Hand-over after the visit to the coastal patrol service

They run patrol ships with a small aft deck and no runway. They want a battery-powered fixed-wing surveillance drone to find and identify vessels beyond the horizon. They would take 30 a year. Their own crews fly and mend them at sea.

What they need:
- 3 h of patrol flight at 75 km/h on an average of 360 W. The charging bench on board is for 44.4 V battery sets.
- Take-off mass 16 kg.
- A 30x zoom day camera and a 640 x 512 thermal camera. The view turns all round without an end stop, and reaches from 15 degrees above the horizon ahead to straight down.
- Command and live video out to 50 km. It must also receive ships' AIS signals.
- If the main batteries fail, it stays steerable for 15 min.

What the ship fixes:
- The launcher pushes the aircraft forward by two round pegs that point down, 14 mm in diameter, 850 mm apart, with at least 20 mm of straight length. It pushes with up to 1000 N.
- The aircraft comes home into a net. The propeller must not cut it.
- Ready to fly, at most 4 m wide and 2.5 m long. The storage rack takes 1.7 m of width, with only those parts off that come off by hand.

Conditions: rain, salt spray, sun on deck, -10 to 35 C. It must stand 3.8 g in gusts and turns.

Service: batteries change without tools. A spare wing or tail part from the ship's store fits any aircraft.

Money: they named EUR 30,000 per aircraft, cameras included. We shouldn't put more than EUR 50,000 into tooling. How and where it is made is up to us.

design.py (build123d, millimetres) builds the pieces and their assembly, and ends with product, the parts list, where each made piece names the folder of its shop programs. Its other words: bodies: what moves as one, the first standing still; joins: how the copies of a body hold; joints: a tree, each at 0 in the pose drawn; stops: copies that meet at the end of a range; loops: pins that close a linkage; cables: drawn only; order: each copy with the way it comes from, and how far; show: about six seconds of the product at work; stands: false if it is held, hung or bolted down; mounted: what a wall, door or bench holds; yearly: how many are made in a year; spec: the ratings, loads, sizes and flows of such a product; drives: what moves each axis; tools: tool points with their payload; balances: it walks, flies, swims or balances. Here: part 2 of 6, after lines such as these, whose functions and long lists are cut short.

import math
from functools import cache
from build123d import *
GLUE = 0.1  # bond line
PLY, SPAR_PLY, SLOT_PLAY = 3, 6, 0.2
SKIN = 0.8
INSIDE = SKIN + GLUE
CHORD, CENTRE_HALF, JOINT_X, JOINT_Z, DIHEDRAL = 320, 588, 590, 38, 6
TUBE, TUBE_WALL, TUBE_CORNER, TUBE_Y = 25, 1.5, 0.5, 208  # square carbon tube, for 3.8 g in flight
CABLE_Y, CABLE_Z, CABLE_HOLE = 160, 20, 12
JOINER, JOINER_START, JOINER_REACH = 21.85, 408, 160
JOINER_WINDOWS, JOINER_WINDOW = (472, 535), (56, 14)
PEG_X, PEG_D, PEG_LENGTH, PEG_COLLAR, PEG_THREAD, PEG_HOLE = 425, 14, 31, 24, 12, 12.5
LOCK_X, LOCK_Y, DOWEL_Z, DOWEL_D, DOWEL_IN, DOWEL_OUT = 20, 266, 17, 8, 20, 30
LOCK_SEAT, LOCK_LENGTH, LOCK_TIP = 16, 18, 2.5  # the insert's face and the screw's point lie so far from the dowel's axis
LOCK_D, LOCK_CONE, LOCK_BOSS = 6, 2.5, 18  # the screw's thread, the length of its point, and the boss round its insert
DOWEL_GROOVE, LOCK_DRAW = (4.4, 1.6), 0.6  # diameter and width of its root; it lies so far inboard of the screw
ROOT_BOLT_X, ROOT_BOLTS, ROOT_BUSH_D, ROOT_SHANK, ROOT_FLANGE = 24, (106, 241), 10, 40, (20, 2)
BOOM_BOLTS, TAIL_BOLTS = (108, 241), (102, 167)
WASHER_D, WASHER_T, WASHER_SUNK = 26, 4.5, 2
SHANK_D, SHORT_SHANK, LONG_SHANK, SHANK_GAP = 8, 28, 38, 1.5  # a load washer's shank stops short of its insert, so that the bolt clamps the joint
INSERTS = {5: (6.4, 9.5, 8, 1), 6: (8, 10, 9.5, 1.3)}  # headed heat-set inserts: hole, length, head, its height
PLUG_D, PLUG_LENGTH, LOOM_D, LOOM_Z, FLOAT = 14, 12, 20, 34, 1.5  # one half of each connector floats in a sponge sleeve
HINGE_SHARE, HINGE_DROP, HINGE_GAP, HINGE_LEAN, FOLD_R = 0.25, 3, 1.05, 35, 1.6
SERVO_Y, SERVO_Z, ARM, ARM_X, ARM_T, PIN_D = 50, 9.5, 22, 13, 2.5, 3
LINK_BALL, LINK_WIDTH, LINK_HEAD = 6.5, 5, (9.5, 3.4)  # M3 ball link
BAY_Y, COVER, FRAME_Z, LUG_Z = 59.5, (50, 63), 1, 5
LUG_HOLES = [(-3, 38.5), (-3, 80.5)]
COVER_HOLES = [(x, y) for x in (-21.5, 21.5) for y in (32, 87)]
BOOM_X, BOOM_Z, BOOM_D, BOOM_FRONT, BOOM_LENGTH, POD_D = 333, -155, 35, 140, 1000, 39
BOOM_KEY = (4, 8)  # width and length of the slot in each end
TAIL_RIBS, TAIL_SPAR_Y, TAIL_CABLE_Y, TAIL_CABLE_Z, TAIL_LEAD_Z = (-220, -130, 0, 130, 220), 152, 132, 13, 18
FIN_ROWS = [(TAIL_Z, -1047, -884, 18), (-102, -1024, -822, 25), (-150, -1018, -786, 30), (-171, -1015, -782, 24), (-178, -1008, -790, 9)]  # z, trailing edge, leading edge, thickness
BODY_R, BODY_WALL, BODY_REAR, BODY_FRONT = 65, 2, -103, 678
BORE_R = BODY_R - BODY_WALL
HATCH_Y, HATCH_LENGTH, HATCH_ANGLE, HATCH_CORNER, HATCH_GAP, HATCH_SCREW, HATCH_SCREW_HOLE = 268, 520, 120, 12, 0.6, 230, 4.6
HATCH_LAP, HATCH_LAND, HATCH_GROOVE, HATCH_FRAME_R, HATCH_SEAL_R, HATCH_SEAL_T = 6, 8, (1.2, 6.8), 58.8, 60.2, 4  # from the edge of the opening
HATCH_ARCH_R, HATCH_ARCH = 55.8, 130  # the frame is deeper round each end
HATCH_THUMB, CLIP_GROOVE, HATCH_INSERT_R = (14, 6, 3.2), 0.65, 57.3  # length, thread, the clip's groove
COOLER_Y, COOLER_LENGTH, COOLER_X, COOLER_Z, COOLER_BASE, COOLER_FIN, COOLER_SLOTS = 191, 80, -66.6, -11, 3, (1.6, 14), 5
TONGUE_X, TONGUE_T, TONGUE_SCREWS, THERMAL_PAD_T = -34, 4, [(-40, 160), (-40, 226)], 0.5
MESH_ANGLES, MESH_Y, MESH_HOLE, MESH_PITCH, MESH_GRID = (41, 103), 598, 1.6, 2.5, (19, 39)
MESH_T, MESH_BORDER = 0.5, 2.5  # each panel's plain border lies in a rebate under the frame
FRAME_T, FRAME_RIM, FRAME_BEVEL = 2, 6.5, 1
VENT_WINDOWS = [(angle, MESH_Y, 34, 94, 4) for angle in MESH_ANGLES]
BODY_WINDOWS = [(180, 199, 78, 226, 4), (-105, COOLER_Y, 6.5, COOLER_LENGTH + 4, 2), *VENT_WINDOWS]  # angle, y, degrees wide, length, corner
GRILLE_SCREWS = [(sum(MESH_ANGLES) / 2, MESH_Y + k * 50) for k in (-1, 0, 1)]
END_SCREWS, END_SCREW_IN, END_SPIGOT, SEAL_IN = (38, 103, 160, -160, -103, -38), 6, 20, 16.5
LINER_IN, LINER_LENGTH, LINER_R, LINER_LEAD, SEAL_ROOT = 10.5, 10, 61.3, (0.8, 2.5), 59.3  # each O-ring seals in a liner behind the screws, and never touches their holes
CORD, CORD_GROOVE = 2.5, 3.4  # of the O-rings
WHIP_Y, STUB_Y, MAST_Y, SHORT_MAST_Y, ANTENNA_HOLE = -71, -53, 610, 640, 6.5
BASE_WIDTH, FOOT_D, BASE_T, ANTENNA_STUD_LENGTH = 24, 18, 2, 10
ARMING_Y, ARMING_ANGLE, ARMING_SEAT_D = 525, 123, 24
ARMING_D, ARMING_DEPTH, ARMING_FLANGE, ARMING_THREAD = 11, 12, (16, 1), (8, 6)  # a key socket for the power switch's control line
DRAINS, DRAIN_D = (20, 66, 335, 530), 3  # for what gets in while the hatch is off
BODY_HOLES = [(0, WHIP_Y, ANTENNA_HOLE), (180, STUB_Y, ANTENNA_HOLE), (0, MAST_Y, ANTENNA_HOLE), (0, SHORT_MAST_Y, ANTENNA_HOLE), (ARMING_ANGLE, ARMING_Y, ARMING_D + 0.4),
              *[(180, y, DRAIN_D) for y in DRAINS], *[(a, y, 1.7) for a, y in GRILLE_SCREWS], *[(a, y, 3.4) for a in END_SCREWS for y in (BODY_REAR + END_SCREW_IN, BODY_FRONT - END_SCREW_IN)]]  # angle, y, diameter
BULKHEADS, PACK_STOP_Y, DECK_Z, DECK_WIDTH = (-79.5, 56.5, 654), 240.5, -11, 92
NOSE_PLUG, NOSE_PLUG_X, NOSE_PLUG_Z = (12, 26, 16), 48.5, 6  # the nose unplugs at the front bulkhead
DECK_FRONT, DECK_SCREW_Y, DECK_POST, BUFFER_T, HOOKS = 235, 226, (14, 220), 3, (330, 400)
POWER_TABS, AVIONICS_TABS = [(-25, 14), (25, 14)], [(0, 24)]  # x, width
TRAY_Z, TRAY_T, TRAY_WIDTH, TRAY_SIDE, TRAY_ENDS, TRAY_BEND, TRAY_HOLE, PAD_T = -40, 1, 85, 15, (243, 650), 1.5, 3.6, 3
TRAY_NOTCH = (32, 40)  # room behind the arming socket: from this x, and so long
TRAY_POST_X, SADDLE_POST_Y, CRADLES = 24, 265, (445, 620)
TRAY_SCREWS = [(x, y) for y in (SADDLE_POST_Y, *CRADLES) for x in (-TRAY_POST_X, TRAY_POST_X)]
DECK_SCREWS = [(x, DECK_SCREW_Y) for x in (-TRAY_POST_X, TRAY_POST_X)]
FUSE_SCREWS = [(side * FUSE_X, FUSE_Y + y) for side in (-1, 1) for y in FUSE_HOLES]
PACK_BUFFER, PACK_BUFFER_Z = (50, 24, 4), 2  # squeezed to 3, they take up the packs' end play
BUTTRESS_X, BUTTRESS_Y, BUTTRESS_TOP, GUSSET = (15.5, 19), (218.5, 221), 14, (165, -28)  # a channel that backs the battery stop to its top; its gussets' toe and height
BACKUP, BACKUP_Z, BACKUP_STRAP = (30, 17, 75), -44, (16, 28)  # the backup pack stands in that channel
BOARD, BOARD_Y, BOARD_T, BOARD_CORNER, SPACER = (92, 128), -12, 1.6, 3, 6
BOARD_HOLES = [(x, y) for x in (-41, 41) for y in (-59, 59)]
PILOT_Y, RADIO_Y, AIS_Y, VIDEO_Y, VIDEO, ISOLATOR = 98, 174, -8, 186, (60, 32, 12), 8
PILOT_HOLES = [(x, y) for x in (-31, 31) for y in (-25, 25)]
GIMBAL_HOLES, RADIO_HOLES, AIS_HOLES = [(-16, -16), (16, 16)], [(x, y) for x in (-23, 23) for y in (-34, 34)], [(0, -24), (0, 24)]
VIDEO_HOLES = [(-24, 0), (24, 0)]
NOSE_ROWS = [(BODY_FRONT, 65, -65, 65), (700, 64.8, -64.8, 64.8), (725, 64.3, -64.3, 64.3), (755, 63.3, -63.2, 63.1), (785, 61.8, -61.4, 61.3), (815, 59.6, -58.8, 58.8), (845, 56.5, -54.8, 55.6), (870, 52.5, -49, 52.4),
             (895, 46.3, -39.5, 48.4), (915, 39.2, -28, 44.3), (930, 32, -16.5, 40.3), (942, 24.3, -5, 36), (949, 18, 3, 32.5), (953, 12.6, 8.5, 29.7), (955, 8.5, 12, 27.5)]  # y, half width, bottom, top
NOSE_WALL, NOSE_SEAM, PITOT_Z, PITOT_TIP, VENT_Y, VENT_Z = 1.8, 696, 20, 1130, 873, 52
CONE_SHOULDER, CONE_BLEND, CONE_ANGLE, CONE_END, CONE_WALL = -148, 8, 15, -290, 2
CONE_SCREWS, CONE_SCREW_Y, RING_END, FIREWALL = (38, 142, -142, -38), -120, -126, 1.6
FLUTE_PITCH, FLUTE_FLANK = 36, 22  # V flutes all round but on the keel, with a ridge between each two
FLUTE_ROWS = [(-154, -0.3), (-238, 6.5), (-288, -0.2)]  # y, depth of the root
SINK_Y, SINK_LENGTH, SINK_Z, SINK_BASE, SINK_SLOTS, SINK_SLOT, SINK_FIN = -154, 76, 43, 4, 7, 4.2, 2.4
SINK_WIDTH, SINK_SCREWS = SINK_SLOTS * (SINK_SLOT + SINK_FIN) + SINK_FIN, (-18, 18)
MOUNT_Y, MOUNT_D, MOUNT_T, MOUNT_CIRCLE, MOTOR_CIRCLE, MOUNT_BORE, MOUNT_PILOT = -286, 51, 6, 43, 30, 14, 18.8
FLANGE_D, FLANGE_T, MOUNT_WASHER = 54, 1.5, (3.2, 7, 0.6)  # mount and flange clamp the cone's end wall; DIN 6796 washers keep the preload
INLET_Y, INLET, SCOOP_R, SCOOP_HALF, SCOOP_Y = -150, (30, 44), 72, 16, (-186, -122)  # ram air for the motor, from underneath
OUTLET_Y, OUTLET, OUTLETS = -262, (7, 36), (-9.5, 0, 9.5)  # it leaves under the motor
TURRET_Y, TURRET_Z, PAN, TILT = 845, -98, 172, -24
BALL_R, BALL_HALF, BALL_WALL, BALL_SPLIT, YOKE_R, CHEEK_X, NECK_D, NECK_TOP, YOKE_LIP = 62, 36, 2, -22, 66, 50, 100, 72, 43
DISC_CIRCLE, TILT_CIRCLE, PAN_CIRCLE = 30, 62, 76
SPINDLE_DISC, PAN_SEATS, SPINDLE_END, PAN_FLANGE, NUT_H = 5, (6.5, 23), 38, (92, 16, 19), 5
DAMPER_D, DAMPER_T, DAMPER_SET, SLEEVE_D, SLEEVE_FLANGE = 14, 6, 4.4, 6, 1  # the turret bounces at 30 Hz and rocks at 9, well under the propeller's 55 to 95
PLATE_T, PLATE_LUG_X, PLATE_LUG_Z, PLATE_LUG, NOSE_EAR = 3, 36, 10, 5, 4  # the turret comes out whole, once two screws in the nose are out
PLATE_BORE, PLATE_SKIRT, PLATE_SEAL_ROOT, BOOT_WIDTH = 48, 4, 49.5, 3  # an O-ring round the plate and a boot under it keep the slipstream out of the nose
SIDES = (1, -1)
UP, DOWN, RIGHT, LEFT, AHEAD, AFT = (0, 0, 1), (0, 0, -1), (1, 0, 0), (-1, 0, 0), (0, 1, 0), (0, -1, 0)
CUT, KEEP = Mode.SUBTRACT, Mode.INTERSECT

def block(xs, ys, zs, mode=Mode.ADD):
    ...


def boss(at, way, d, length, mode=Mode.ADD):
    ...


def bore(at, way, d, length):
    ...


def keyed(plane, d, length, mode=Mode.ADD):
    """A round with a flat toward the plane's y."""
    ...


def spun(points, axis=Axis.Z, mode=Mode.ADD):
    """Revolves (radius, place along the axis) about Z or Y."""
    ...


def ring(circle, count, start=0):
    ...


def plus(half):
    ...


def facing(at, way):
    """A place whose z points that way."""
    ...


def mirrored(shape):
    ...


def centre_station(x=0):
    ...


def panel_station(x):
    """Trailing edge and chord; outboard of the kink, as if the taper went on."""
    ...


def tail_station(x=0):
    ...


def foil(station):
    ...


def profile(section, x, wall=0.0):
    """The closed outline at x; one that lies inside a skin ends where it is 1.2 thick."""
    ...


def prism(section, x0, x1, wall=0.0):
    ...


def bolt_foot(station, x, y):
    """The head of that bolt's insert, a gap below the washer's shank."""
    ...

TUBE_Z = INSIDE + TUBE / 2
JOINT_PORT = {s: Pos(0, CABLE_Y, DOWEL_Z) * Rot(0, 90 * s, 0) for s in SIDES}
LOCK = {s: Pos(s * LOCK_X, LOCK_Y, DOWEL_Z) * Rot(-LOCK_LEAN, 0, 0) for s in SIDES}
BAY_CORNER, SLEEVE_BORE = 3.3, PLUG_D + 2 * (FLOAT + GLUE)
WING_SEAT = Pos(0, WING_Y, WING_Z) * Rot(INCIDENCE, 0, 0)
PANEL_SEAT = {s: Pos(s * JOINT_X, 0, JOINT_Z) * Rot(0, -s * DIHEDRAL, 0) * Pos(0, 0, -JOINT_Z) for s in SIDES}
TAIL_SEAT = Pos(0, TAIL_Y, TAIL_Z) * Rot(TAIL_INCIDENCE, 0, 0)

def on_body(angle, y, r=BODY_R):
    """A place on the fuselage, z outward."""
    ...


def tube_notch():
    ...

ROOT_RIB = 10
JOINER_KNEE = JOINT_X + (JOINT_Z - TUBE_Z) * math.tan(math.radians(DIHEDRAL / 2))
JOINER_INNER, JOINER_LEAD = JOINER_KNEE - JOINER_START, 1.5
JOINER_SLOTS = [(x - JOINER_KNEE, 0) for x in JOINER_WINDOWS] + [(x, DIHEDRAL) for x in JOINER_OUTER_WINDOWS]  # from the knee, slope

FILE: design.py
def joiner_outline():
    """x along the span from the knee, y up."""
    half, knee = JOINER / 2, JOINER / 2 * math.tan(math.radians(DIHEDRAL / 2))
    outer = [Vector(JOINER_REACH - x, y).rotate(Axis.Z, DIHEDRAL) for x, y in ((3 * JOINER_LEAD, -half), (0, JOINER_LEAD - half), (0, half - JOINER_LEAD), (3 * JOINER_LEAD, half))]
    with BuildSketch(mode=Mode.PRIVATE) as plan:
        Polygon((-JOINER_INNER, JOINER_LEAD - half), (3 * JOINER_LEAD - JOINER_INNER, -half), (knee, -half), *[(p.X, p.Y) for p in outer], (-knee, half),
                (3 * JOINER_LEAD - JOINER_INNER, half), (-JOINER_INNER, half - JOINER_LEAD), align=None)
        fillet(plan.vertices().sort_by_distance((-knee, half))[0], 60)
    return plan.sketch


def make_wing_joiner():
    """Bedded in epoxy in the spar tube. Its chamfers clear the tubes' corners, and lead the panel on from either side."""
    with BuildPart() as part:
        extrude(joiner_outline(), JOINER / 2, both=True)
        chamfer(part.faces().filter_by(Axis.Z).edges(), JOINER_LEAD)
        with BuildSketch():
            for x, slope in JOINER_SLOTS:
                with Locations(Rot(0, 0, slope) * Pos(x, 0)):
                    SlotOverall(*JOINER_WINDOW)
        extrude(amount=JOINER, both=True, mode=CUT)
        bore((PEG_X - JOINER_KNEE, -JOINER, 0), AHEAD, PEG_THREAD, 2 * JOINER)
    return part.part


PEG_STUD, PEG_RELIEF = 20, (9.4, 3)  # the collar seats on the spar tube
PEG = [(0, -PEG_LENGTH), (PEG_D / 2 - 1, -PEG_LENGTH), (PEG_D / 2, 1 - PEG_LENGTH), (PEG_D / 2, -7), (PEG_COLLAR / 2, -4), (PEG_COLLAR / 2, 0), (PEG_RELIEF[0] / 2, 0), (PEG_RELIEF[0] / 2, PEG_RELIEF[1]),
       (PEG_THREAD / 2, PEG_RELIEF[1]), (PEG_THREAD / 2, PEG_STUD - 1.3), (PEG_THREAD / 2 - 1.3, PEG_STUD), (0, PEG_STUD)]
PEG_TOMMY = (-24, 6)  # place and diameter of the hole for a tommy bar


def make_launch_peg():
    with BuildPart() as part:
        spun(PEG)
        bore((-PEG_D, 0, PEG_TOMMY[0]), RIGHT, PEG_TOMMY[1], 2 * PEG_D)
    return part.part


GROOVE_DEPTH = (DOWEL_D - DOWEL_GROOVE[0]) / 2
DOWEL_VEE = [(DOWEL_GROOVE[0] / 2 + rise, LOCK_X - LOCK_DRAW + s * (DOWEL_GROOVE[1] / 2 + rise)) for s, rise in ((-1, GROOVE_DEPTH), (-1, 0), (1, 0), (1, GROOVE_DEPTH))]
DOWEL = [(0, -DOWEL_IN), (DOWEL_D / 2 - 0.5, -DOWEL_IN), (DOWEL_D / 2, 0.5 - DOWEL_IN), *DOWEL_VEE, (DOWEL_D / 2, DOWEL_OUT - 1), (DOWEL_D / 2 - 1, DOWEL_OUT), (0, DOWEL_OUT)]


def make_wing_dowel():
    """Bonded in to the bottom of its hole, at any angle. The lock screw's point bears on the outer flank of its groove, and draws the panel home."""
    return turned(DOWEL)


JOINT_RIB_HOLES = [(70, 9, 9), (96, 12, 16), (128, 15, 20), (240, 19, 16)]


@cache
def make_right_joint_rib():
    """Closes the centre wing; its flange fills the wedge that the dihedral opens."""
    joint, section, flange = Plane(PANEL_SEAT[1]), foil(centre_station()), CENTRE_HALF + 2 * GLUE
    with BuildPart() as part:
        add(prism(section, flange, JOINT_X + 10))
        split(bisect_by=Plane(joint.origin - joint.x_dir * GLUE, z_dir=joint.x_dir), keep=Keep.BOTTOM)
        add(prism(section, CENTRE_HALF - ROOT_RIB, flange, INSIDE))
        boss(joint.from_local_coords((-DOWEL_IN - 2, LOCK_Y, DOWEL_Z)), joint.x_dir, 16, 12)
        block((CENTRE_HALF - ROOT_RIB - 1, flange), (TUBE_Y - TUBE / 2 - GLUE, TUBE_Y + TUBE / 2 + GLUE), (INSIDE - GLUE, INSIDE + TUBE + GLUE), CUT)
        block((CENTRE_HALF, JOINT_X + 10), (TUBE_Y - 11.5, TUBE_Y + 11.5), (TUBE_Z - 11.5, TUBE_Z + 12), CUT)
        bore(joint.from_local_coords((-DOWEL_IN, LOCK_Y, DOWEL_Z)), joint.x_dir, DOWEL_D + GLUE, 30)
        keyed(Plane(PANEL_SEAT[1] * JOINT_PORT[1]).offset(-PLUG_LENGTH - GLUE), SLEEVE_BORE, 30, CUT)
        bore(joint.from_local_coords((-30, CABLE_Y, DOWEL_Z)), joint.x_dir, 10, 30)
        for y, z, d in JOINT_RIB_HOLES:
            bore((CENTRE_HALF - ROOT_RIB, y, z), RIGHT, d, ROOT_RIB)
    return part.part


def make_left_joint_rib():
    return mirrored(make_right_joint_rib())


@cache
def make_right_root_rib():
    """The lock's boss runs up to the upper skin, and is bonded to it all round the screw's hole."""
    lock = Plane(LOCK[1])
    rib, room = (Solid.make_loft([profile(foil(panel_station(x)), x, INSIDE) for x in (0, end)], ruled=True) for end in (ROOT_RIB, LOCK_X + LOCK_BOSS))
    with BuildPart() as part:
        boss(lock.origin, lock.z_dir, LOCK_BOSS, LOCK_TIP + LOCK_LENGTH)
        add(room, mode=KEEP)
        add(rib)
        block((ROOT_RIB - 1, DOWEL_OUT + 3), (LOCK_Y - 9, LOCK_Y + 9), (DOWEL_Z - 8, DOWEL_Z + 8))
        boss((0, CABLE_Y, DOWEL_Z), RIGHT, PLUG_D + 5, PLUG_LENGTH + 2)
        tube_notch()
        bore((0, LOCK_Y, DOWEL_Z), RIGHT, DOWEL_D + 0.25, 40)
        insert_hole(lock.offset(LOCK_SEAT), LOCK_D, INSERTS[LOCK_D][2])
        bore(lock.origin, lock.z_dir, LOCK_D + 0.3, LOCK_SEAT)
        keyed(Plane(JOINT_PORT[1]), PLUG_D + 2 * GLUE, PLUG_LENGTH, CUT)
        bore((0, CABLE_Y, DOWEL_Z), RIGHT, 10, 30)
        for y, z, d in JOINT_RIB_HOLES:
            bore((2, y, z), RIGHT, d, ROOT_RIB)
    return part.part


def make_left_root_rib():
    return mirrored(make_right_root_rib())


def washer_profile(shank):
    return [(2.75, -shank), (SHANK_D / 2 - 0.3, -shank), (SHANK_D / 2, 0.3 - shank), (SHANK_D / 2, 0), (WASHER_D / 2, 0), (WASHER_D / 2, WASHER_T - 1.8), (WASHER_D / 2 - 3.5, WASHER_T), (5.6, WASHER_T), (2.75, WASHER_T - 2.85)]


def make_load_washer():
    return turned(washer_profile(SHORT_SHANK))


def make_long_load_washer():
    return turned(washer_profile(LONG_SHANK))


ROOT_BUSH = [(3.25, -ROOT_SHANK), (ROOT_BUSH_D / 2 - 0.5, -ROOT_SHANK), (ROOT_BUSH_D / 2, 1.5 - ROOT_SHANK), (ROOT_BUSH_D / 2, 0), (ROOT_FLANGE[0] / 2, 0),
             (ROOT_FLANGE[0] / 2, ROOT_FLANGE[1] - 0.5), (ROOT_FLANGE[0] / 2 - 0.5, ROOT_FLANGE[1]), (3.25, ROOT_FLANGE[1])]


def make_root_bush():
    """Guides the wing into the saddle before the connector meets, and seats on the insert there."""
    return turned(ROOT_BUSH)


# ---------------------------------------------------------------- servo bays
def make_servo_frame():
    with BuildPart() as part:
        with BuildSketch(Plane.XY.offset(FRAME_Z)):
            with Locations((0, BAY_Y)):
                RectangleRounded(COVER[0] + 10, COVER[1] + 10, 6)
        extrude(amount=1.5)
        foot = HINGE_GAP + PLY + GLUE
        block(plus(20), (foot, 24), (FRAME_Z, FRAME_Z + 1.5))
        block(plus(20), (foot, foot + 2), (FRAME_Z, 10))
        for side in SIDES:
            block((side * 18, side * 20), (foot, 34), (FRAME_Z, 10))
        block(plus(20), (32.5, 86.5), (FRAME_Z, 12.5))
        block(plus(18), (34, 85), (0, 20), CUT)
        for x, y in LUG_HOLES:
            block((x - 5, x + 5), (32.5, 41.5) if y < BAY_Y else (77.5, 86.5), (LUG_Z + 2, LUG_Z + 8.5))
            bore((x, y, LUG_Z), UP, 1.7, 10)
        for x, y in COVER_HOLES:
            boss((x, y, FRAME_Z), UP, 6, 7)
            bore((x, y, 0), UP, 1.7, 10)
    return part.part


def make_servo_cover():
    with BuildPart() as part:
        with BuildSketch(Plane.XY.offset(FRAME_Z - SKIN)):
            with Locations((0, BAY_Y)):
                RectangleRounded(*COVER, BAY_CORNER - 0.3)
            with Locations((ARM_X + ARM_T / 2, SERVO_Y)):
                RectangleRounded(ARM_T + 2, 31, 1, mode=CUT)
            with Locations(*COVER_HOLES):
                Circle(1.3, mode=CUT)
        extrude(amount=SKIN)
    return part.part


def make_servo():
    with BuildPart() as part:
        block((-17, ARM_X - 3), (SERVO_Y - 8, SERVO_Y + 27), (SERVO_Z - 7.5, SERVO_Z + 7.5))
        fillet(part.edges().filter_by(Axis.X), 1.5)
        boss((0, SERVO_Y, SERVO_Z), RIGHT, 12, ARM_X - 0.3)
        block((-8, 2), (35, 84), (LUG_Z, LUG_Z + 2))
        bore((0, SERVO_Y, SERVO_Z), RIGHT, 6.1, ARM_X)
        for x, y in LUG_HOLES:
            bore((x, y, 0), UP, 2.4, 10)
    return part.part


def make_servo_arm():
    with BuildPart() as part:
        with BuildSketch(Plane.YZ.offset(ARM_X)):
            with Locations((SERVO_Y, SERVO_Z)):
                Circle(4.5)
                with Locations((0, -ARM / 2)):
                    SlotCenterToCenter(ARM, 7, rotation=90)
                with Locations((0, -ARM)):
                    Circle(PIN_D / 2 + 0.05, mode=CUT)
        extrude(amount=ARM_T)
        boss((0.1, SERVO_Y, SERVO_Z), RIGHT, 6, ARM_X)
    return part.part


def make_horn():
    eye = SERVO_Z - ARM
    with BuildPart() as part:
        with BuildSketch(Plane.YZ.offset(ARM_X)):
            Polygon((-36, -1), (-1, eye - 3.8), (1, eye + 3.8), (-17, -1), align=None)
            with Locations((0, eye)):
                Circle(4)
                Circle(PIN_D / 2 + 0.1, mode=CUT)
        extrude(amount=ARM_T, dir=RIGHT)
        block((ARM_X - 8, ARM_X + ARM_T + 8), (-38, -16), (-1.7, -0.07))
    return part.part


def make_pushrod():
    with BuildPart() as part:
        boss((0, 4, 0), AHEAD, 3, SERVO_Y - 8)
        for y, way in ((0, 1), (SERVO_Y, -1)):
            boss((-LINK_HEAD[1] / 2, y, 0), RIGHT, *LINK_HEAD)
            boss((0, y + way * 4, 0), (0, way, 0), 4.6, 12)
            with Locations((0, y, 0)):
                Sphere(LINK_BALL / 2 + 0.015, rotation=(0, 90, 0), mode=CUT)
    return part.part


def make_link_ball():
    with BuildPart() as part:
        Sphere(LINK_BALL / 2)
        Box(LINK_BALL + 1, LINK_BALL + 1, LINK_WIDTH, mode=KEEP)
        Cylinder(PIN_D / 2 + 0.025, LINK_WIDTH, mode=CUT)
    return part.part


def make_clip():
    with BuildPart() as part:
        with BuildSketch():
            Circle(3.5)
            Circle(HATCH_THUMB[2] / 2, mode=CUT)
            Polygon((0, -1.35), (3.6, -1.35), (3.6, 1.35), (0, 1.35), align=None, mode=CUT)
        extrude(amount=0.6)
    return part.part


# ---------------------------------------------------------------- booms and fins
def insert_hole(foot, d, shank):
    """For a headed heat-set insert whose face lies at the plane's origin, and for the shank above it."""
    hole, length, head, height = INSERTS[d]
    bore(foot.origin, foot.z_dir, shank + 0.4, 16)
    bore(foot.origin, -foot.z_dir, head, height)
    bore(foot.origin, -foot.z_dir, hole, length)
    bore(foot.origin, -foot.z_dir, d + 0.3, length + 2)


def make_boom():
    """Its slots clock pylon and fin; a jig with the bolt holes of wing and tailplane holds them while the glue sets."""
    with BuildPart() as part:
        boss((0, 0, 0), AFT, BOOM_D, BOOM_LENGTH)
        bore((0, 0, 0), AFT, BOOM_D - 2, BOOM_LENGTH)
        for end in (0, -BOOM_LENGTH):
            block(plus(BOOM_KEY[0] / 2), (end - BOOM_KEY[1], end + BOOM_KEY[1]), (0, BOOM_D), CUT)
    return part.part


def boom_key(end, way, z):
    block(plus(BOOM_KEY[0] / 2 - GLUE), (end - way, end + way * (BOOM_KEY[1] - 1)), (z + 15.5, z + BOOM_D / 2 + 0.7))


def make_pylon():
    """On the boom's axis; its top lies on the wing's underside."""
    wing, r, mouth = Pos(0, 0, -BOOM_Z) * WING_SEAT, POD_D / 2, BOOM_FRONT - 80
    feet, port = [Plane(wing * bolt_foot(centre_station(), 0, y).location) for y in BOOM_BOLTS], Plane(wing * Pos(0, CABLE_Y, 0))
    with BuildPart() as room:
        with BuildSketch():
            with Locations((0, 170)):
                Ellipse(12.2, 88)
        extrude(amount=80)
        split(bisect_by=Plane(wing).offset(-3), keep=Keep.BOTTOM)
        bore((0, mouth, 0), AHEAD, POD_D, BOOM_FRONT + 6 - mouth)
        bore(port.origin, -port.z_dir, PLUG_D + 4, PLUG_LENGTH + 2)
        for foot in feet:
            bore(foot.origin + foot.z_dir * 5, -foot.z_dir, 14, 18)
            block(plus(15), (foot.origin.Y - 3, foot.origin.Y + 3), (0, 80), CUT)
            boss((0, foot.origin.Y - 4, 29), AHEAD, 7, 8)
    with BuildPart() as part:
        with BuildSketch():
            with Locations((0, 170)):
                Ellipse(14, 94)
        extrude(amount=80)
        split(bisect_by=Plane(wing), keep=Keep.BOTTOM)
        with BuildSketch() as pod:
            with BuildLine():
                Polyline((0, 295), (0, mouth), (r - 0.8, mouth), (r, mouth + 8), (r, 235))
                EllipticalCenterArc((0, 235), r, 60, start_angle=0, arc_size=90)
            make_face()
        revolve(axis=Axis.Y)
        add(room.part, mode=CUT)
        spun([(0, mouth), (BOOM_D / 2 + 0.7, mouth), (BOOM_D / 2 + GLUE, mouth + 0.6), (BOOM_D / 2 + GLUE, BOOM_FRONT), (15.5, BOOM_FRONT), (15.5, BOOM_FRONT + 3), (17.5, BOOM_FRONT + 6), (17.5, 240), (10, 275), (0, 282)], Axis.Y, CUT)
        boom_key(BOOM_FRONT, -1, 0)
        for foot in feet:
            insert_hole(foot, 5, SHANK_D)
        keyed(port.offset(-PLUG_LENGTH), PLUG_D + 2 * GLUE, PLUG_LENGTH, CUT)
        bore(port.origin, -port.z_dir, 11, 25)
    return part.part


def fin_section(z, edge, nose, thickness):
    """A symmetric section, level at z."""
    stations = [(k / 8) ** 2 for k in range(9)]
    half = [(5 * thickness * (0.297 * math.sqrt(u) - 0.126 * u - 0.352 * u ** 2 + 0.284 * u ** 3 - 0.103 * u ** 4) + 0.8 * u, nose + (edge - nose) * u) for u in stations]
    points = [Vector(-x, y, z) for x, y in half[:0:-1]] + [Vector(x, y, z) for x, y in half]
    return Wire([Edge.make_spline(points, parameters=list(range(len(points)))), Edge.make_line(points[-1], points[0])])


def make_fin():  # the boom ends in a socket in it, with a seam
    r, end = POD_D / 2, BOOM_FRONT - BOOM_LENGTH
    mouth, seat, port = end + 100, Plane(TAIL_SEAT), Plane(TAIL_SEAT * Pos(0, TAIL_CABLE_Y, 0))
    feet = [Plane(TAIL_SEAT * bolt_foot(tail_station(), 0, y).location) for y in TAIL_BOLTS]
    with BuildPart() as room:
        add(Solid.make_loft([fin_section(z, edge + 13, nose - 2, thickness - 2.1) for z, edge, nose, thickness in FIN_ROWS[:4]], ruled=True))
        split(bisect_by=seat.offset(-4), keep=Keep.BOTTOM)
        bore((0, mouth + 5, BOOM_Z), AFT, POD_D - 1, mouth - end + 8)
        block(plus(30), (-955.5, -954.5), (-140, 60), CUT)  # shear web
        bore(port.origin, -port.z_dir, PLUG_D + 5, PLUG_LENGTH + 1.5)
        for foot in feet:
            bore(foot.origin + foot.z_dir * 10, -foot.z_dir, 18, 23)
    with BuildPart() as part:
        add(Solid.make_loft([fin_section(*row) for row in FIN_ROWS], ruled=True))
        split(bisect_by=seat, keep=Keep.BOTTOM)
        with BuildPart(mode=Mode.PRIVATE) as pod:
            spun([(0, mouth), (r - 0.8, mouth), (r, mouth - 8), (r, end - 3), (r - 4, end - 35), (5, end - 95), (0, end - 95)], Axis.Y)
        add(pod.part.moved(Pos(0, 0, BOOM_Z)))
        add(room.part, mode=CUT)
        bore((0, mouth, BOOM_Z), AFT, BOOM_D + 2 * GLUE, mouth - end)
        bore((0, mouth, BOOM_Z), AFT, 20, mouth - end + 10)
        boom_key(end, 1, BOOM_Z)
        for foot in feet:
            insert_hole(foot, 5, SHANK_D)
        keyed(port.offset(-PLUG_LENGTH), PLUG_D + 2 * GLUE, PLUG_LENGTH, CUT)
        bore(port.origin, -port.z_dir, 10, 15)
    return part.part


# ---------------------------------------------------------------- fuselage
MID_R = BODY_R - BODY_WALL / 2
FIT_R = BORE_R - GLUE


def hatch_outline(grown):
    return 0, HATCH_Y, HATCH_ANGLE + math.degrees(2 * grown / MID_R), HATCH_LENGTH + 2 * grown, HATCH_CORNER + grown


HATCH_PANEL, HATCH_SEAL = hatch_outline(-HATCH_GAP), [hatch_outline(-HATCH_GROOVE[0] - 0.3), hatch_outline(0.3 - HATCH_GROOVE[1])]
HATCH_ENDS = (HATCH_Y - HATCH_LENGTH / 2 - 10, HATCH_Y + HATCH_LENGTH / 2 + 10)

def window(angle, y, degrees, length, corner):
    """A rounded opening whose edges stand square to the rolled wall."""
    half, wires = math.radians(degrees) * MID_R / 2, []
    for height in (15, 70):
        bends = [[Vector(height * math.tan((su * (half - corner) + corner * math.cos(a)) / MID_R), sv * (length / 2 - corner) + corner * math.sin(a), height)
                  for a in (math.radians(90 * k + 22.5 * i) for i in range(5))] for k, (su, sv) in enumerate(((1, 1), (-1, 1), (-1, -1), (1, -1)))]
        wires.append(Wire([edge for k, points in enumerate(bends) for edge in (Edge.make_spline(points, parameters=list(range(5))), Edge.make_line(points[-1], bends[(k + 1) % 4][0]))]))
    return Solid.make_loft(wires, ruled=True).moved(on_body(angle, y, 0))


def radial_hole(angle, y, d, outer=BODY_R + 3, depth=8):
    with Locations(on_body(angle, y, outer)):
        Cylinder(d / 2, depth, align=(Align.CENTER, Align.CENTER, Align.MAX), mode=CUT)


def shell_sector(r0, r1, y0, y1, start, end):
    face = Face(Wire.make_polygon([(0, y0, r0), (0, y0, r1), (0, y1, r1), (0, y1, r0)]))
    return Solid.revolve(face.rotate(Axis.Y, start), end - start, Axis.Y)


def window_width(degrees):
    return 2 * BODY_R * math.sin(math.radians(degrees / 2))


def make_fuselage_tube():
    with BuildPart() as part:
        spun([(BORE_R, BODY_REAR), (BODY_R, BODY_REAR), (BODY_R, BODY_FRONT), (BORE_R, BODY_FRONT)], Axis.Y)
        add(window(*hatch_outline(0)), mode=CUT)
        for angle, y, degrees, length, corner in BODY_WINDOWS:
            with BuildSketch(Plane(on_body(angle, y, 0))):
                RectangleRounded(window_width(degrees), length, corner)
            extrude(amount=BODY_R + 1, mode=CUT)
        for hole in BODY_HOLES:
            radial_hole(*hole)
    return part.part


def make_hatch():
    """Rolled tighter than it sits, so that its long edges press the gasket. Its captive screws are its handles."""
    with BuildPart() as part:
        add(shell_sector(BORE_R, BODY_R, *HATCH_ENDS, -70, 70))
        add(window(*HATCH_PANEL), mode=KEEP)
        for side in SIDES:
            radial_hole(0, HATCH_Y + side * HATCH_SCREW, HATCH_SCREW_HOLE)
    return part.part


def hatch_band(radii, outer, inner):
    """A band round the hatch, between two of its outlines."""
    with BuildPart() as part:
        add(shell_sector(*radii, *HATCH_ENDS, -70, 70))
        add(window(*outer), mode=KEEP)
        add(window(*inner), mode=CUT)
    return part.part


def make_hatch_frame():
    """The front half: a ledge under the hatch's edge with a groove for the gasket, and a tongue for one screw."""
    screw = HATCH_Y + HATCH_SCREW
    groove = hatch_band((HATCH_SEAL_R, BODY_R), *(hatch_outline(-edge) for edge in HATCH_GROOVE))
    with BuildPart() as part:
        add(hatch_band((HATCH_ARCH_R, FIT_R), hatch_outline(HATCH_LAP), hatch_outline(-HATCH_LAND)))
        bore((0, HATCH_ENDS[1] - HATCH_ARCH, 0), AFT, 2 * HATCH_FRAME_R, HATCH_LENGTH)
        block(plus(DECK_WIDTH / 2 + 0.6), (HATCH_Y, screw), (0, 70), CUT)
        block(plus(70), (HATCH_ENDS[0], HATCH_Y + GLUE / 2), (0, 70), CUT)
        add(shell_sector(HATCH_FRAME_R, FIT_R, screw - 7, HATCH_Y + HATCH_LENGTH / 2, -12, 12))
        boss((0, screw, FIT_R - 1), DOWN, 12, 12)
        block(plus(2), (screw, HATCH_Y + HATCH_LENGTH / 2), (HATCH_FRAME_R - 5, HATCH_FRAME_R + 0.5))
        add(groove, mode=CUT)
        bore((0, screw, HATCH_INSERT_R), UP, 7.6, 8)
        bore((0, screw, HATCH_INSERT_R), DOWN, 5, 6)
        bore((0, screw, HATCH_INSERT_R), DOWN, 4.3, 10)
    return part.part


def make_hatch_gasket():
    """Soft closed-cell foam, squeezed by 30%."""
    return hatch_band((HATCH_SEAL_R, HATCH_SEAL_R + HATCH_SEAL_T), *HATCH_SEAL)


LONGERON, LONGERON_Y, LONGERON_ANGLE = (15, 2, 485), 301, 74


def make_longeron():
    with BuildPart() as part:
        block(plus(LONGERON[0] / 2), plus(LONGERON[2] / 2), (-LONGERON[1], 0))
    return part.part


GRILLE_R, GRILLE_SCREW_HOLE = BODY_R + GLUE, 2.4
MESH_MID_R, GRILLE_SEAT = GRILLE_R + MESH_T / 2, GRILLE_R + FRAME_T - 0.6
MESH_FIELD = [count * MESH_PITCH for count in MESH_GRID]
MESH_BLANK = [size + 2 * MESH_BORDER for size in MESH_FIELD]
MESH_COLUMNS, MESH_ROWS = ([(k - (count - 1) / 2) * MESH_PITCH for k in range(count)] for count in MESH_GRID)


def mesh_degrees(arc):
    return math.degrees(arc / MESH_MID_R)


def mesh_sector(r0, r1, size, angle=0):
    """So wide round the fuselage and so long, about the middle of a panel."""
    return shell_sector(r0, r1, *(MESH_Y + y for y in plus(size[1] / 2)), *(angle + a for a in plus(mesh_degrees(size[0] / 2))))


@cache
def make_vent_grille():
    with BuildPart() as part:
        add(mesh_sector(GRILLE_R, GRILLE_R + MESH_T, MESH_BLANK))
        with Locations(*[on_body(mesh_degrees(x), MESH_Y + y) for x in MESH_COLUMNS for y in MESH_ROWS]):
            Box(MESH_HOLE, MESH_HOLE, 4, mode=CUT)
    return part.part


def make_vent_frame():
    """Holds both mesh panels on the flank."""
    half_length, half_angle = MESH_FIELD[1] / 2 + FRAME_RIM, mesh_degrees(MESH_FIELD[0] / 2 + FRAME_RIM)
    with BuildPart() as part:
        add(shell_sector(GRILLE_R, GRILLE_R + FRAME_T, MESH_Y - half_length, MESH_Y + half_length, MESH_ANGLES[0] - half_angle, MESH_ANGLES[1] + half_angle))
        chamfer(part.faces().sort_by(SortBy.AREA)[-1].edges(), FRAME_BEVEL)
        for angle in MESH_ANGLES:
            add(mesh_sector(BODY_R, GRILLE_R + 2 * FRAME_T, MESH_FIELD, angle), mode=CUT)
            add(mesh_sector(BODY_R, GRILLE_R + MESH_T + GLUE, [size + 0.6 for size in MESH_BLANK], angle), mode=CUT)
        for angle, y in GRILLE_SCREWS:
            radial_hole(angle, y, GRILLE_SCREW_HOLE)
            radial_hole(angle, y, 4.8, GRILLE_SEAT + 2, 2)
    return part.part


def make_vent_membrane():
    """Behind the grille: the bay breathes, and spray stays out."""
    _, y, degrees, length, corner = VENT_WINDOWS[0]
    with BuildPart() as part:
        add(shell_sector(GRILLE_R - 0.4, GRILLE_R - 0.02, y - length, y + length, -degrees, degrees))
        add(window(0, y, degrees - 0.6, length - 0.6, corner), mode=KEEP)
    return part.part


def round_foot(d, hole):
    """A flat seat on the round fuselage."""
    with BuildPart() as part:
        boss((0, 0, BODY_R + BASE_T), DOWN, d, 2 * BASE_T)
        fillet(part.faces().sort_by(Axis.Z)[-1].edges(), 0.8)
        bore((0, -d, 0), AHEAD, 2 * (BODY_R + GLUE), 2 * d)
        bore((0, 0, BORE_R), UP, hole, BODY_WALL + BASE_T)
    return part.part


def make_antenna_foot():
    return round_foot(FOOT_D, ANTENNA_HOLE)


def make_arming_seat():
    return round_foot(ARMING_SEAT_D, ARMING_D + 2 * GLUE)


def make_seal_liner():
    """Bonded into each end of the tube, once all that slides in is in. Its mouth leads the O-ring in."""
    return turned([(LINER_R + LINER_LEAD[0], 0), (FIT_R, 0), (FIT_R, LINER_LENGTH), (LINER_R, LINER_LENGTH), (LINER_R, LINER_LEAD[1])])


COOLER_ENDS, TONGUE_Z = [COOLER_Y + y for y in plus(COOLER_LENGTH / 2)], DECK_Z - PLY - THERMAL_PAD_T
COOLER_PITCH = SINK_SLOT + COOLER_FIN[0]
COOLER_WIDTH, COOLER_TIP = COOLER_SLOTS * COOLER_PITCH + COOLER_FIN[0], COOLER_X - COOLER_BASE - COOLER_FIN[1]
COOLER_SLOT_Z = [COOLER_Z + (k - (COOLER_SLOTS - 1) / 2) * COOLER_PITCH for k in range(COOLER_SLOTS)]


def make_avionics_cooler():
    with BuildPart() as part:
        block((COOLER_TIP, COOLER_X), COOLER_ENDS, [COOLER_Z + z for z in plus(COOLER_WIDTH / 2)])
        block((COOLER_X, TONGUE_X), COOLER_ENDS, (TONGUE_Z - TONGUE_T, TONGUE_Z))
        for z in COOLER_SLOT_Z:
            block((COOLER_TIP, COOLER_X - COOLER_BASE), COOLER_ENDS, (z - SINK_SLOT / 2, z + SINK_SLOT / 2), CUT)
        for x, y in TONGUE_SCREWS:
            bore((x, y, TONGUE_Z), DOWN, 3, TONGUE_T)
    return part.part


def make_cooler_seat():
    """Gives the cooler a flat on the fuselage; both are bedded in elastic sealant, with the deck screwed down."""
    with BuildPart() as part:
        with BuildSketch(Plane.YZ.offset(COOLER_X + GLUE)):
            with Locations((COOLER_Y, COOLER_Z)):
                RectangleRounded(COOLER_LENGTH + 14, COOLER_WIDTH + 4, 5)
            with Locations((COOLER_Y, TONGUE_Z - TONGUE_T / 2)):
                Rectangle(COOLER_LENGTH + 1, TONGUE_T + 1, mode=CUT)
        extrude(amount=12)
        bore((0, 0, 0), AHEAD, 2 * (BODY_R + GLUE), BODY_FRONT)
    return part.part


def make_antenna_base():
    with BuildPart() as part:
        with BuildSketch(Plane.XY.offset(BODY_R + BASE_T)):
            SlotCenterPoint((0, (MAST_Y + SHORT_MAST_Y) / 2), (0, MAST_Y), BASE_WIDTH)
        extrude(amount=-2 * BASE_T)
        fillet(part.faces().sort_by(Axis.Z)[-1].edges(), 1)
        bore((0, 0, 0), AHEAD, 2 * (BODY_R + GLUE), BODY_FRONT)
        for y in (MAST_Y, SHORT_MAST_Y):
            bore((0, y, BORE_R), UP, ANTENNA_HOLE, BODY_WALL + BASE_T)
    return part.part


def bulkhead(r):
    with BuildPart() as part:
        with BuildSketch(Plane.XZ):
            Circle(r)
            with Locations((0, 10), (0, -39)):
                RectangleRounded(60, 24, 8, mode=CUT)
            with Locations((0, 44)):
                RectangleRounded(50, 20, 8, mode=CUT)
            for x, width in POWER_TABS + AVIONICS_TABS:
                with Locations((x, DECK_Z - PLY / 2)):
                    Rectangle(width + 2 * SLOT_PLAY, PLY + 2 * SLOT_PLAY, mode=CUT)
        extrude(amount=PLY / 2, both=True)
    return part.part


def make_bulkhead():
    """Notched for the legs of the hatch frame."""
    notch = [hatch_outline(grown)[2] / 2 for grown in (-HATCH_LAND - 0.3, HATCH_LAP + 0.3)]
    with BuildPart() as part:
        add(bulkhead(BORE_R - SLOT_PLAY))
        with BuildSketch(Plane.XZ):
            with Locations(*[(s * 49.5, 2) for s in SIDES]):
                RectangleRounded(15, 30, 6)
        extrude(amount=PLY, both=True, mode=CUT)
        for start, end in (notch, (-notch[1], -notch[0])):
            add(shell_sector(HATCH_ARCH_R - 0.3, BODY_R, -PLY, PLY, start, end), mode=CUT)
    return part.part


def make_front_bulkhead():
    """It stops the packs in the net, and carries the two connectors of the nose."""
    with BuildPart() as part:
        with BuildSketch(Plane.XZ):
            Circle(BORE_R - SLOT_PLAY)
            with Locations((0, PACK_BUFFER_Z + 30), (0, PACK_BUFFER_Z - 30)):
                RectangleRounded(60, 24, 8, mode=CUT)
            with Locations(*[(s * NOSE_PLUG_X, NOSE_PLUG_Z) for s in SIDES]):
                RectangleRounded(NOSE_PLUG[0] + SLOT_PLAY, NOSE_PLUG[1] + SLOT_PLAY, 2, mode=CUT)
        extrude(amount=SPAR_PLY / 2, both=True)
    return part.part


def make_pack_buffer():
    with BuildPart() as part:
        with BuildSketch(Plane.XZ):
            RectangleRounded(*PACK_BUFFER[:2], 2)
        extrude(amount=-PACK_BUFFER[2])
    return part.part


def make_rear_bulkhead():
    """It slides through the seal's liner, with room to swell; its buffer centres it."""
    return bulkhead(LINER_R - 0.6)


def make_battery_stop():
    with BuildPart() as part:
        with BuildSketch(Plane.XZ):
            Circle(FIT_R)
            with Locations((0, TRAY_Z + GLUE)):
                Rectangle(2 * BODY_R, 27, align=(Align.CENTER, Align.MIN), mode=KEEP)
            with Locations((0, -6)):
                RectangleRounded(72, 40, 8)
        extrude(amount=PLY / 2, both=True)
    return part.part


def shifted(holes, y):
    return [(x, y + v) for x, v in holes]


def deck(rear, front, bulkheads, tabs, holes):
    with BuildPart() as part:
        with BuildSketch(Plane.XY.offset(DECK_Z - PLY)):
            with Locations((0, (rear + front) / 2)):
                Rectangle(DECK_WIDTH, front - rear)
            for x, width in tabs:
                for y in bulkheads:
                    with Locations((x, y + math.copysign(PLY / 2, rear + front - 2 * y))):
                        Rectangle(width, 2 * PLY)
            with Locations(*holes):
                Circle(1.7, mode=CUT)
        extrude(amount=PLY)
    return part.part


SHOULDER = PLY / 2 + GLUE


def make_power_deck():
    """Slides out aft with the rear bulkhead, once the tail cone is off."""
    return deck(BULKHEADS[0] + SHOULDER, BULKHEADS[1] - SHOULDER, BULKHEADS[:2], POWER_TABS, shifted(BOARD_HOLES, BOARD_Y) + shifted(AIS_HOLES, AIS_Y))


DECK_SLIDE, VIDEO_SCREWS = PLY + 0.5, shifted(VIDEO_HOLES, VIDEO_Y)


def avionics_blank():
    holes = shifted(PILOT_HOLES + GIMBAL_HOLES, PILOT_Y) + shifted(RADIO_HOLES, RADIO_Y) + DECK_SCREWS + TONGUE_SCREWS
    with BuildPart() as part:
        add(deck(BULKHEADS[1] + SHOULDER, DECK_FRONT, BULKHEADS[1:2], AVIONICS_TABS, holes))
        block(plus(BUTTRESS_X[1] + 0.5), (BUTTRESS_Y[0] - DECK_SLIDE - 0.5, DECK_FRONT), (DECK_Z - PLY, DECK_Z), CUT)
    return part.part


def make_avionics_deck():
    """Aluminium: it leads the heat of radio and video processor to the cooler. Lifts out through the hatch, once its four screws are out."""
    with BuildPart() as part:
        add(avionics_blank())
        for x, y in VIDEO_SCREWS:
            countersunk((x, y, DECK_Z), 3, PLY)
        for x, y in FUSE_SCREWS:
            countersunk(facing((x, y, DECK_Z - PLY), DOWN), 3, PLY)
    return part.part


def make_deck_buffer():
    """The tail cone squeezes it by a third, and so holds the power deck in its slots."""
    with BuildPart() as part:
        with BuildSketch(Plane.XZ):
            Circle(LINER_R)
            Circle(LINER_R - 5, mode=CUT)
        extrude(amount=BUFFER_T)
    return part.part


def make_cable_hook():
    inner = TRAY_WIDTH / 2 + 1.6
    with BuildPart() as part:
        add(shell_sector(FIT_R - 3, FIT_R, -6, 6, 98, 111))
        for xs, zs in (((inner, 60), (-16, -11)), ((inner, inner + 2.5), (-16, 26)), ((inner, 50), (24, 26))):
            block(xs, plus(6), zs)
    return part.part


def root_insert(x, y):
    """The mouth of a wing bolt's insert in the saddle, on the wing."""
    return Pos(x, y, ROOT_SHANK) * Rot(180, 0, 0)


def tray_posts(holes, z=TRAY_Z):
    for x, y in holes:
        bore((x, y, z), DOWN, 4, 5)
        bore((x, y, z), DOWN, 3.3, 7)


RIB_Z = -46  # the top of the saddle's ribs


def deck_posts(foot, mode):
    """They carry the avionics deck. With the channel between them and their gussets they back the battery stop at launch."""
    front = PACK_STOP_Y - SHOULDER
    block(plus(BUTTRESS_X[1]), (BUTTRESS_Y[0], front), (foot, BUTTRESS_TOP), mode)
    for x, _ in DECK_SCREWS:
        block((x - DECK_POST[0] / 2, x + DECK_POST[0] / 2), (DECK_POST[1], front), (foot, DECK_Z - PLY), mode)
        with BuildSketch(Plane.YZ.offset(x)) as gusset:
            Polygon((GUSSET[0], RIB_Z - 1), (SADDLE_POST_Y, RIB_Z - 1), (SADDLE_POST_Y, TRAY_Z), (DECK_POST[1], TRAY_Z), (DECK_POST[1], GUSSET[1]), align=None)
        extrude(gusset.sketch, PLY / 2, both=True, mode=mode)


def make_wing_saddle():
    wing = lambda wall: prism(foil(centre_station()), -60, 60, wall).moved(WING_SEAT)
    bolts = [Plane(WING_SEAT * root_insert(s * ROOT_BOLT_X, y)) for s in SIDES for y in ROOT_BOLTS]
    port = Plane(WING_SEAT * Pos(0, CABLE_Y, LOOM_Z + PLUG_LENGTH))
    with BuildPart() as pocket:
        boss((0, 70, 0), AHEAD, 2 * FIT_R - 6, 247)
        block(plus(33), (92, 305), (-72, -50))
        add(wing(-2.5), mode=CUT)
        for x, y in [(bolt.origin.X, bolt.origin.Y) for bolt in bolts] + TRAY_SCREWS[:2]:
            bore((x, y, -80), UP, 16, 50)
            block((x, 2.5 * x), (y - 1, y + 1), (-80, -30), CUT)
        for x in plus(ROOT_BOLT_X):
            block((x - 1.5, x + 1.5), (70, 320), (-80, RIB_Z), CUT)
        deck_posts(-80, CUT)
        bore(port.origin + port.z_dir, -port.z_dir, LOOM_D + 2 * FLOAT + 4, 25)
    with BuildPart() as part:
        boss((0, 76, 0), AHEAD, 2 * FIT_R, 246)
        block(plus(70), (0, 400), (TRAY_Z, 70), CUT)
        block(plus(36), (89, 309), (-74, -50))
        deck_posts(TRAY_Z, Mode.ADD)
        add(wing(-0.02), mode=CUT)
        add(pocket.part, mode=CUT)
        block(plus(BUTTRESS_X[0]), (BUTTRESS_Y[1], PACK_STOP_Y - SHOULDER), (BACKUP_Z, BUTTRESS_TOP), CUT)
        block(plus(BACKUP[0] / 2), BUTTRESS_Y, (BUTTRESS_TOP, BACKUP_STRAP[1] + 1))
        for bolt in bolts:
            insert_hole(bolt, 6, ROOT_BUSH_D)
        tray_posts(TRAY_SCREWS[:2])
        tray_posts(DECK_SCREWS, DECK_Z - PLY)
        keyed(port.offset(-25), LOOM_D + 2 * (FLOAT + GLUE), 25, CUT)
        bore(port.origin, port.z_dir, LOOM_D - 3, 2)
        bore((0, 88, -66.5), AHEAD, DRAIN_D, 5)
    return part.part


def make_tray_cradle():
    with BuildPart() as part:
        boss((0, -6, 0), AHEAD, 2 * FIT_R, 12)
        block(plus(70), plus(9), (TRAY_Z, 70), CUT)
        bore((0, -9, -51), AHEAD, 16, 18)
        tray_posts([(x, 0) for x in plus(TRAY_POST_X)])
    return part.part


def tray_notch():
    block((TRAY_NOTCH[0], TRAY_WIDTH), [ARMING_Y + y for y in plus(TRAY_NOTCH[1] / 2)], plus(BODY_R), CUT)


def make_battery_tray():
    with BuildPart() as part:
        with BuildSketch(Plane.XZ.offset(-TRAY_ENDS[1])):
            with Locations((0, TRAY_Z + TRAY_SIDE)):
                RectangleRounded(TRAY_WIDTH, 2 * TRAY_SIDE, TRAY_BEND + TRAY_T)
                RectangleRounded(TRAY_WIDTH - 2 * TRAY_T, 2 * (TRAY_SIDE - TRAY_T), TRAY_BEND, mode=CUT)
                Rectangle(2 * TRAY_WIDTH, 2 * TRAY_SIDE, align=(Align.CENTER, Align.MIN), mode=CUT)
        extrude(amount=TRAY_ENDS[1] - TRAY_ENDS[0])
        tray_notch()
        for x, y in TRAY_SCREWS:
            bore((x, y, TRAY_Z), UP, TRAY_HOLE, TRAY_T)
    return part.part


def make_battery_pad():
    with BuildPart() as part:
        with BuildSketch():
            with Locations((0, sum(TRAY_ENDS) / 2)):
                RectangleRounded(TRAY_WIDTH - 6, TRAY_ENDS[1] - TRAY_ENDS[0] - 2, 4)
            with Locations(*TRAY_SCREWS):
                Circle(4.5, mode=CUT)
        extrude(amount=PAD_T)
        tray_notch()
    return part.part


def spigot_profile(seam, way):
    """Enters the fuselage tube; its stepped end, with the O-ring's groove, enters the liner."""
    r, step, end, inner = BORE_R - 0.2, LINER_IN - 0.5, LINER_R - 0.2, SEAL_ROOT - 1.4
    near, far = (SEAL_IN + y for y in plus(CORD_GROOVE / 2))
    return [(a, seam + way * b) for a, b in ((r, 0), (r, step - 1), (r - 1, step), (end, step), (end, near), (SEAL_ROOT, near), (SEAL_ROOT, far), (end, far), (end, END_SPIGOT - 0.5), (end - 0.5, END_SPIGOT),
                                             (inner, END_SPIGOT), (inner, step + 3), (59.5, step + 1))]


def rim_inserts(angles, y):
    """Bosses with blind holes."""
    for angle in angles:
        with Locations(on_body(angle, y, 57.5)):
            Cylinder(4.5, 6)
        radial_hole(angle, y, 4, BORE_R + 1, 6.3)
        radial_hole(angle, y, 3.3, BORE_R, 7)


def nose_body(wall):
    rows = NOSE_ROWS[:-2] if wall else NOSE_ROWS
    return Solid.make_loft([Wire([Edge.make_ellipse(half - wall + 0.01, (high - low) / 2 - wall, Plane((0, y, (low + high) / 2), x_dir=RIGHT, z_dir=AHEAD))]) for y, half, low, high in rows])


PLATE_Z = TURRET_Z + NECK_TOP + PAN_FLANGE[2] + DAMPER_SET
NOSE_DECK, COLLAR_D = PLATE_Z + PLATE_T, NECK_D + 3
SHELF_Z, EAR_Y = NOSE_DECK + 3, -PLATE_LUG - NOSE_EAR
PAN_SCREWS, PLATE_SEAL_Z = ring(PAN_CIRCLE, 4, 45), (PLATE_Z - PLATE_SKIRT + NOSE_DECK) / 2


def make_nose():
    collar_z = TURRET_Z + 44

    def flare(wall):
        with Locations((0, TURRET_Y, collar_z - 16)):
            Cone(COLLAR_D / 2 + 12 + wall, COLLAR_D / 2 - 0.5 + wall, 17, align=(Align.CENTER, Align.CENTER, Align.MIN), mode=CUT)

    with BuildPart() as room:
        add(nose_body(NOSE_WALL))
        flare(2.5)
        bore((0, TURRET_Y, -80), UP, COLLAR_D + 4, 80 + SHELF_Z)
        block(plus(22), (715, TURRET_Y), (NOSE_DECK, SHELF_Z), CUT)  # shelf
        block(plus(1), (715, TURRET_Y), (-70, NOSE_DECK), CUT)
        bore((0, 925, PITOT_Z), AHEAD, 11, 40)
        bore((0, VENT_Y, VENT_Z - 7), UP, 12, 20)
    with BuildPart() as part:
        add(nose_body(0))
        boss((0, TURRET_Y, collar_z), UP, COLLAR_D + 3.6, 50)
        add(room.part, mode=CUT)
        bore((0, TURRET_Y, -80), UP, COLLAR_D, 80 + NOSE_DECK)
        bore((0, TURRET_Y, NOSE_DECK), UP, COLLAR_D - 7, 4)
        for side in SIDES:
            block((side * (PLATE_LUG_X - 6), side * (COLLAR_D / 2 + 2.5)), (TURRET_Y + EAR_Y, TURRET_Y - PLATE_LUG), (NOSE_DECK, PLATE_LUG_Z + 6))
            bore((side * PLATE_LUG_X, TURRET_Y + EAR_Y, PLATE_LUG_Z), AHEAD, 4.5, NOSE_EAR)
        flare(0)
        with Locations((0, TURRET_Y, collar_z)):
            Cone(COLLAR_D / 2 + 0.8, COLLAR_D / 2, 3, align=(Align.CENTER, Align.CENTER, Align.MIN), mode=CUT)  # leads the plate's O-ring in
        bore((0, 920, PITOT_Z), AHEAD, 6 + 2 * GLUE, 50)
        bore((0, VENT_Y, VENT_Z - 8), UP, 5 + 2 * GLUE, 20)
        bore((0, VENT_Y, VENT_Z - 2.5), UP, 9.4, 20)
        spun([(BODY_R - 0.6, NOSE_SEAM), (BODY_R + 1, NOSE_SEAM - 1), (BODY_R + 1, NOSE_SEAM + 1)], Axis.Y, CUT)
        spun([(59.5, BODY_FRONT + 3), (BODY_R - 1, BODY_FRONT + 6), (BODY_R - 1, BODY_FRONT), *spigot_profile(BODY_FRONT, -1)], Axis.Y)
        rim_inserts(END_SCREWS, BODY_FRONT - END_SCREW_IN)
    return part.part


def make_turret_plate():
    """Carries the turret on its dampers, lies against the lip in the nose's collar, and seals in its bore. The holes for the dampers' screws are blind."""
    r, hole, skirt, hem = COLLAR_D / 2 - 0.2, PLATE_BORE / 2, PLATE_SEAL_ROOT - 1.7, PLATE_Z - PLATE_SKIRT
    low, high = (PLATE_SEAL_Z + z for z in plus(CORD_GROOVE / 2))
    with BuildPart() as part:
        spun([(hole, PLATE_Z), (skirt, PLATE_Z), (skirt, hem), (r, hem), (r, low), (PLATE_SEAL_ROOT, low), (PLATE_SEAL_ROOT, high), (r, high), (r, NOSE_DECK),
              (hole + 2, NOSE_DECK), (hole + 2, NOSE_DECK + 3), (hole, NOSE_DECK + 3)])
        for x, y in PAN_SCREWS:
            boss((x, y, PLATE_Z), UP, 11, 10.5)
            bore((x, y, PLATE_Z), UP, 5, 6)
            bore((x, y, PLATE_Z), UP, 4.3, 9)
        for x in plus(PLATE_LUG_X):
            block((x - 5.5, x + 5.5), plus(PLATE_LUG), (NOSE_DECK, PLATE_LUG_Z + 5.5))
            bore((x, -PLATE_LUG, PLATE_LUG_Z), AHEAD, 5, 6)
            bore((x, -PLATE_LUG, PLATE_LUG_Z), AHEAD, 4.3, 2 * PLATE_LUG)
    return part.part


# ---------------------------------------------------------------- tail cone and propeller
def cone_body(wall, end):
    a, blend = math.radians(CONE_ANGLE), CONE_BLEND - wall
    r, y = BODY_R - CONE_BLEND + blend * math.cos(a), CONE_SHOULDER - blend * math.sin(a)
    with BuildPart() as part:
        with BuildSketch():
            with BuildLine():
                Polyline((r - (y - end) * math.tan(a), end), (0, end), (0, BODY_REAR), (BODY_R - wall, BODY_REAR), (BODY_R - wall, CONE_SHOULDER))
                RadiusArc((BODY_R - wall, CONE_SHOULDER), (r, y), blend)
                Line((r, y), (r - (y - end) * math.tan(a), end))
            make_face()
        revolve(axis=Axis.Y)
    return part.part


def cone_radius(y):
    a = math.radians(CONE_ANGLE)
    run = min(max(CONE_SHOULDER - y, 0), CONE_BLEND * math.sin(a))
    return BODY_R - CONE_BLEND + math.sqrt(CONE_BLEND ** 2 - run ** 2) - max(CONE_SHOULDER - y - run, 0) * math.tan(a)


def flutes(sunk):
    """Each is four flat facets, so much deeper than the outside."""
    half, slope = 25, math.tan(math.radians(FLUTE_FLANK))
    roots = [(y, cone_radius(y) - depth - sunk * math.hypot(1, slope)) for y, depth in FLUTE_ROWS]
    (y0, r0), (y1, r1) = roots[:2]
    roots[0] = (y0 + 3 * sunk, r0 + 3 * sunk * (r0 - r1) / (y0 - y1))
    cutter = Solid.make_loft([Wire.make_polygon([(0, y, r), (half, y, r + half * slope), (-half, y, r + half * slope)]) for y, r in roots], ruled=True)
    return [cutter.rotate(Axis.Y, angle) for angle in range(FLUTE_PITCH - 180, 180, FLUTE_PITCH)]


@cache
def fluted_cone(wall, end):
    with BuildPart() as part:
        add(cone_body(wall, end))
        for flute in flutes(wall):
            add(flute, mode=CUT)
    return part.part


MOUNT_SCREWS, MOTOR_SCREWS = ring(MOUNT_CIRCLE, 4, 45), ring(MOTOR_CIRCLE, 4)
SINK_ENDS = (SINK_Y - SINK_LENGTH / 2, SINK_Y + SINK_LENGTH / 2)
SINK_SLOT_X = [(k - (SINK_SLOTS - 1) / 2) * (SINK_SLOT + SINK_FIN) for k in range(SINK_SLOTS)]
POCKET_HALF, POCKET_Z = SINK_WIDTH / 2 + 0.2, SINK_Z - 2.5


def make_tail_cone():
    with BuildPart() as room:
        add(fluted_cone(CONE_WALL, MOUNT_Y))
        block(plus(POCKET_HALF + CONE_WALL), (SINK_ENDS[0] - 2.2, SINK_ENDS[1] + 2.2), (POCKET_Z, 70), CUT)
        block(plus(POCKET_HALF + CONE_WALL), (-240, SINK_ENDS[0]), (SINK_Z + SINK_BASE - CONE_WALL, 70), CUT)
    with BuildPart() as part:
        add(fluted_cone(0, CONE_END + FLANGE_T))
        add(room.part, mode=CUT)
        block(plus(POCKET_HALF), (-240, SINK_Y), (SINK_Z + SINK_BASE, 70), CUT)
        block(plus(POCKET_HALF), (SINK_ENDS[0] - 0.2, SINK_ENDS[1] + 0.2), (SINK_Z - GLUE, 70), CUT)
        block(plus(19.5), (SINK_ENDS[0] + 4, SINK_ENDS[1] - 4), (30, 70), CUT)
        bore((0, CONE_END, 0), AHEAD, MOUNT_PILOT + 0.3, 5)
        for x, z in MOUNT_SCREWS:
            bore((x, CONE_END, z), AHEAD, 3.4, MOUNT_Y - CONE_END)
        with BuildSketch(Plane.XY.offset(-15)):
            with Locations((0, INLET_Y)):
                RectangleRounded(*INLET, 4)
            with Locations(*[(x, OUTLET_Y) for x in OUTLETS]):
                SlotOverall(*OUTLET[::-1], rotation=90)
        extrude(amount=-BODY_R, mode=CUT)
        for angle in CONE_SCREWS:
            radial_hole(angle, CONE_SCREW_Y, 3.4)
    return part.part


def make_heat_sink():
    with BuildPart() as part:
        block(plus(SINK_WIDTH / 2), SINK_ENDS, (SINK_Z, BODY_R + 1))
        add(cone_body(0, CONE_END), mode=KEEP)
        for x in SINK_SLOT_X:
            block((x - SINK_SLOT / 2, x + SINK_SLOT / 2), (-200, -100), (SINK_Z + SINK_BASE, 70), CUT)
        for y in SINK_SCREWS:
            bore((0, SINK_Y + y, SINK_Z), UP, 2.5, SINK_BASE)
    return part.part

def make_motor_flange():
    """Closes the cone's end, and spreads the screws' squeeze over its nylon wall."""
    with BuildPart() as part:
        with BuildSketch():
            Circle(FLANGE_D / 2)
            Circle(MOUNT_PILOT / 2 + 0.15, mode=CUT)
            with Locations(*MOUNT_SCREWS):
                Circle(1.7, mode=CUT)
        extrude(amount=FLANGE_T)
    return part.part
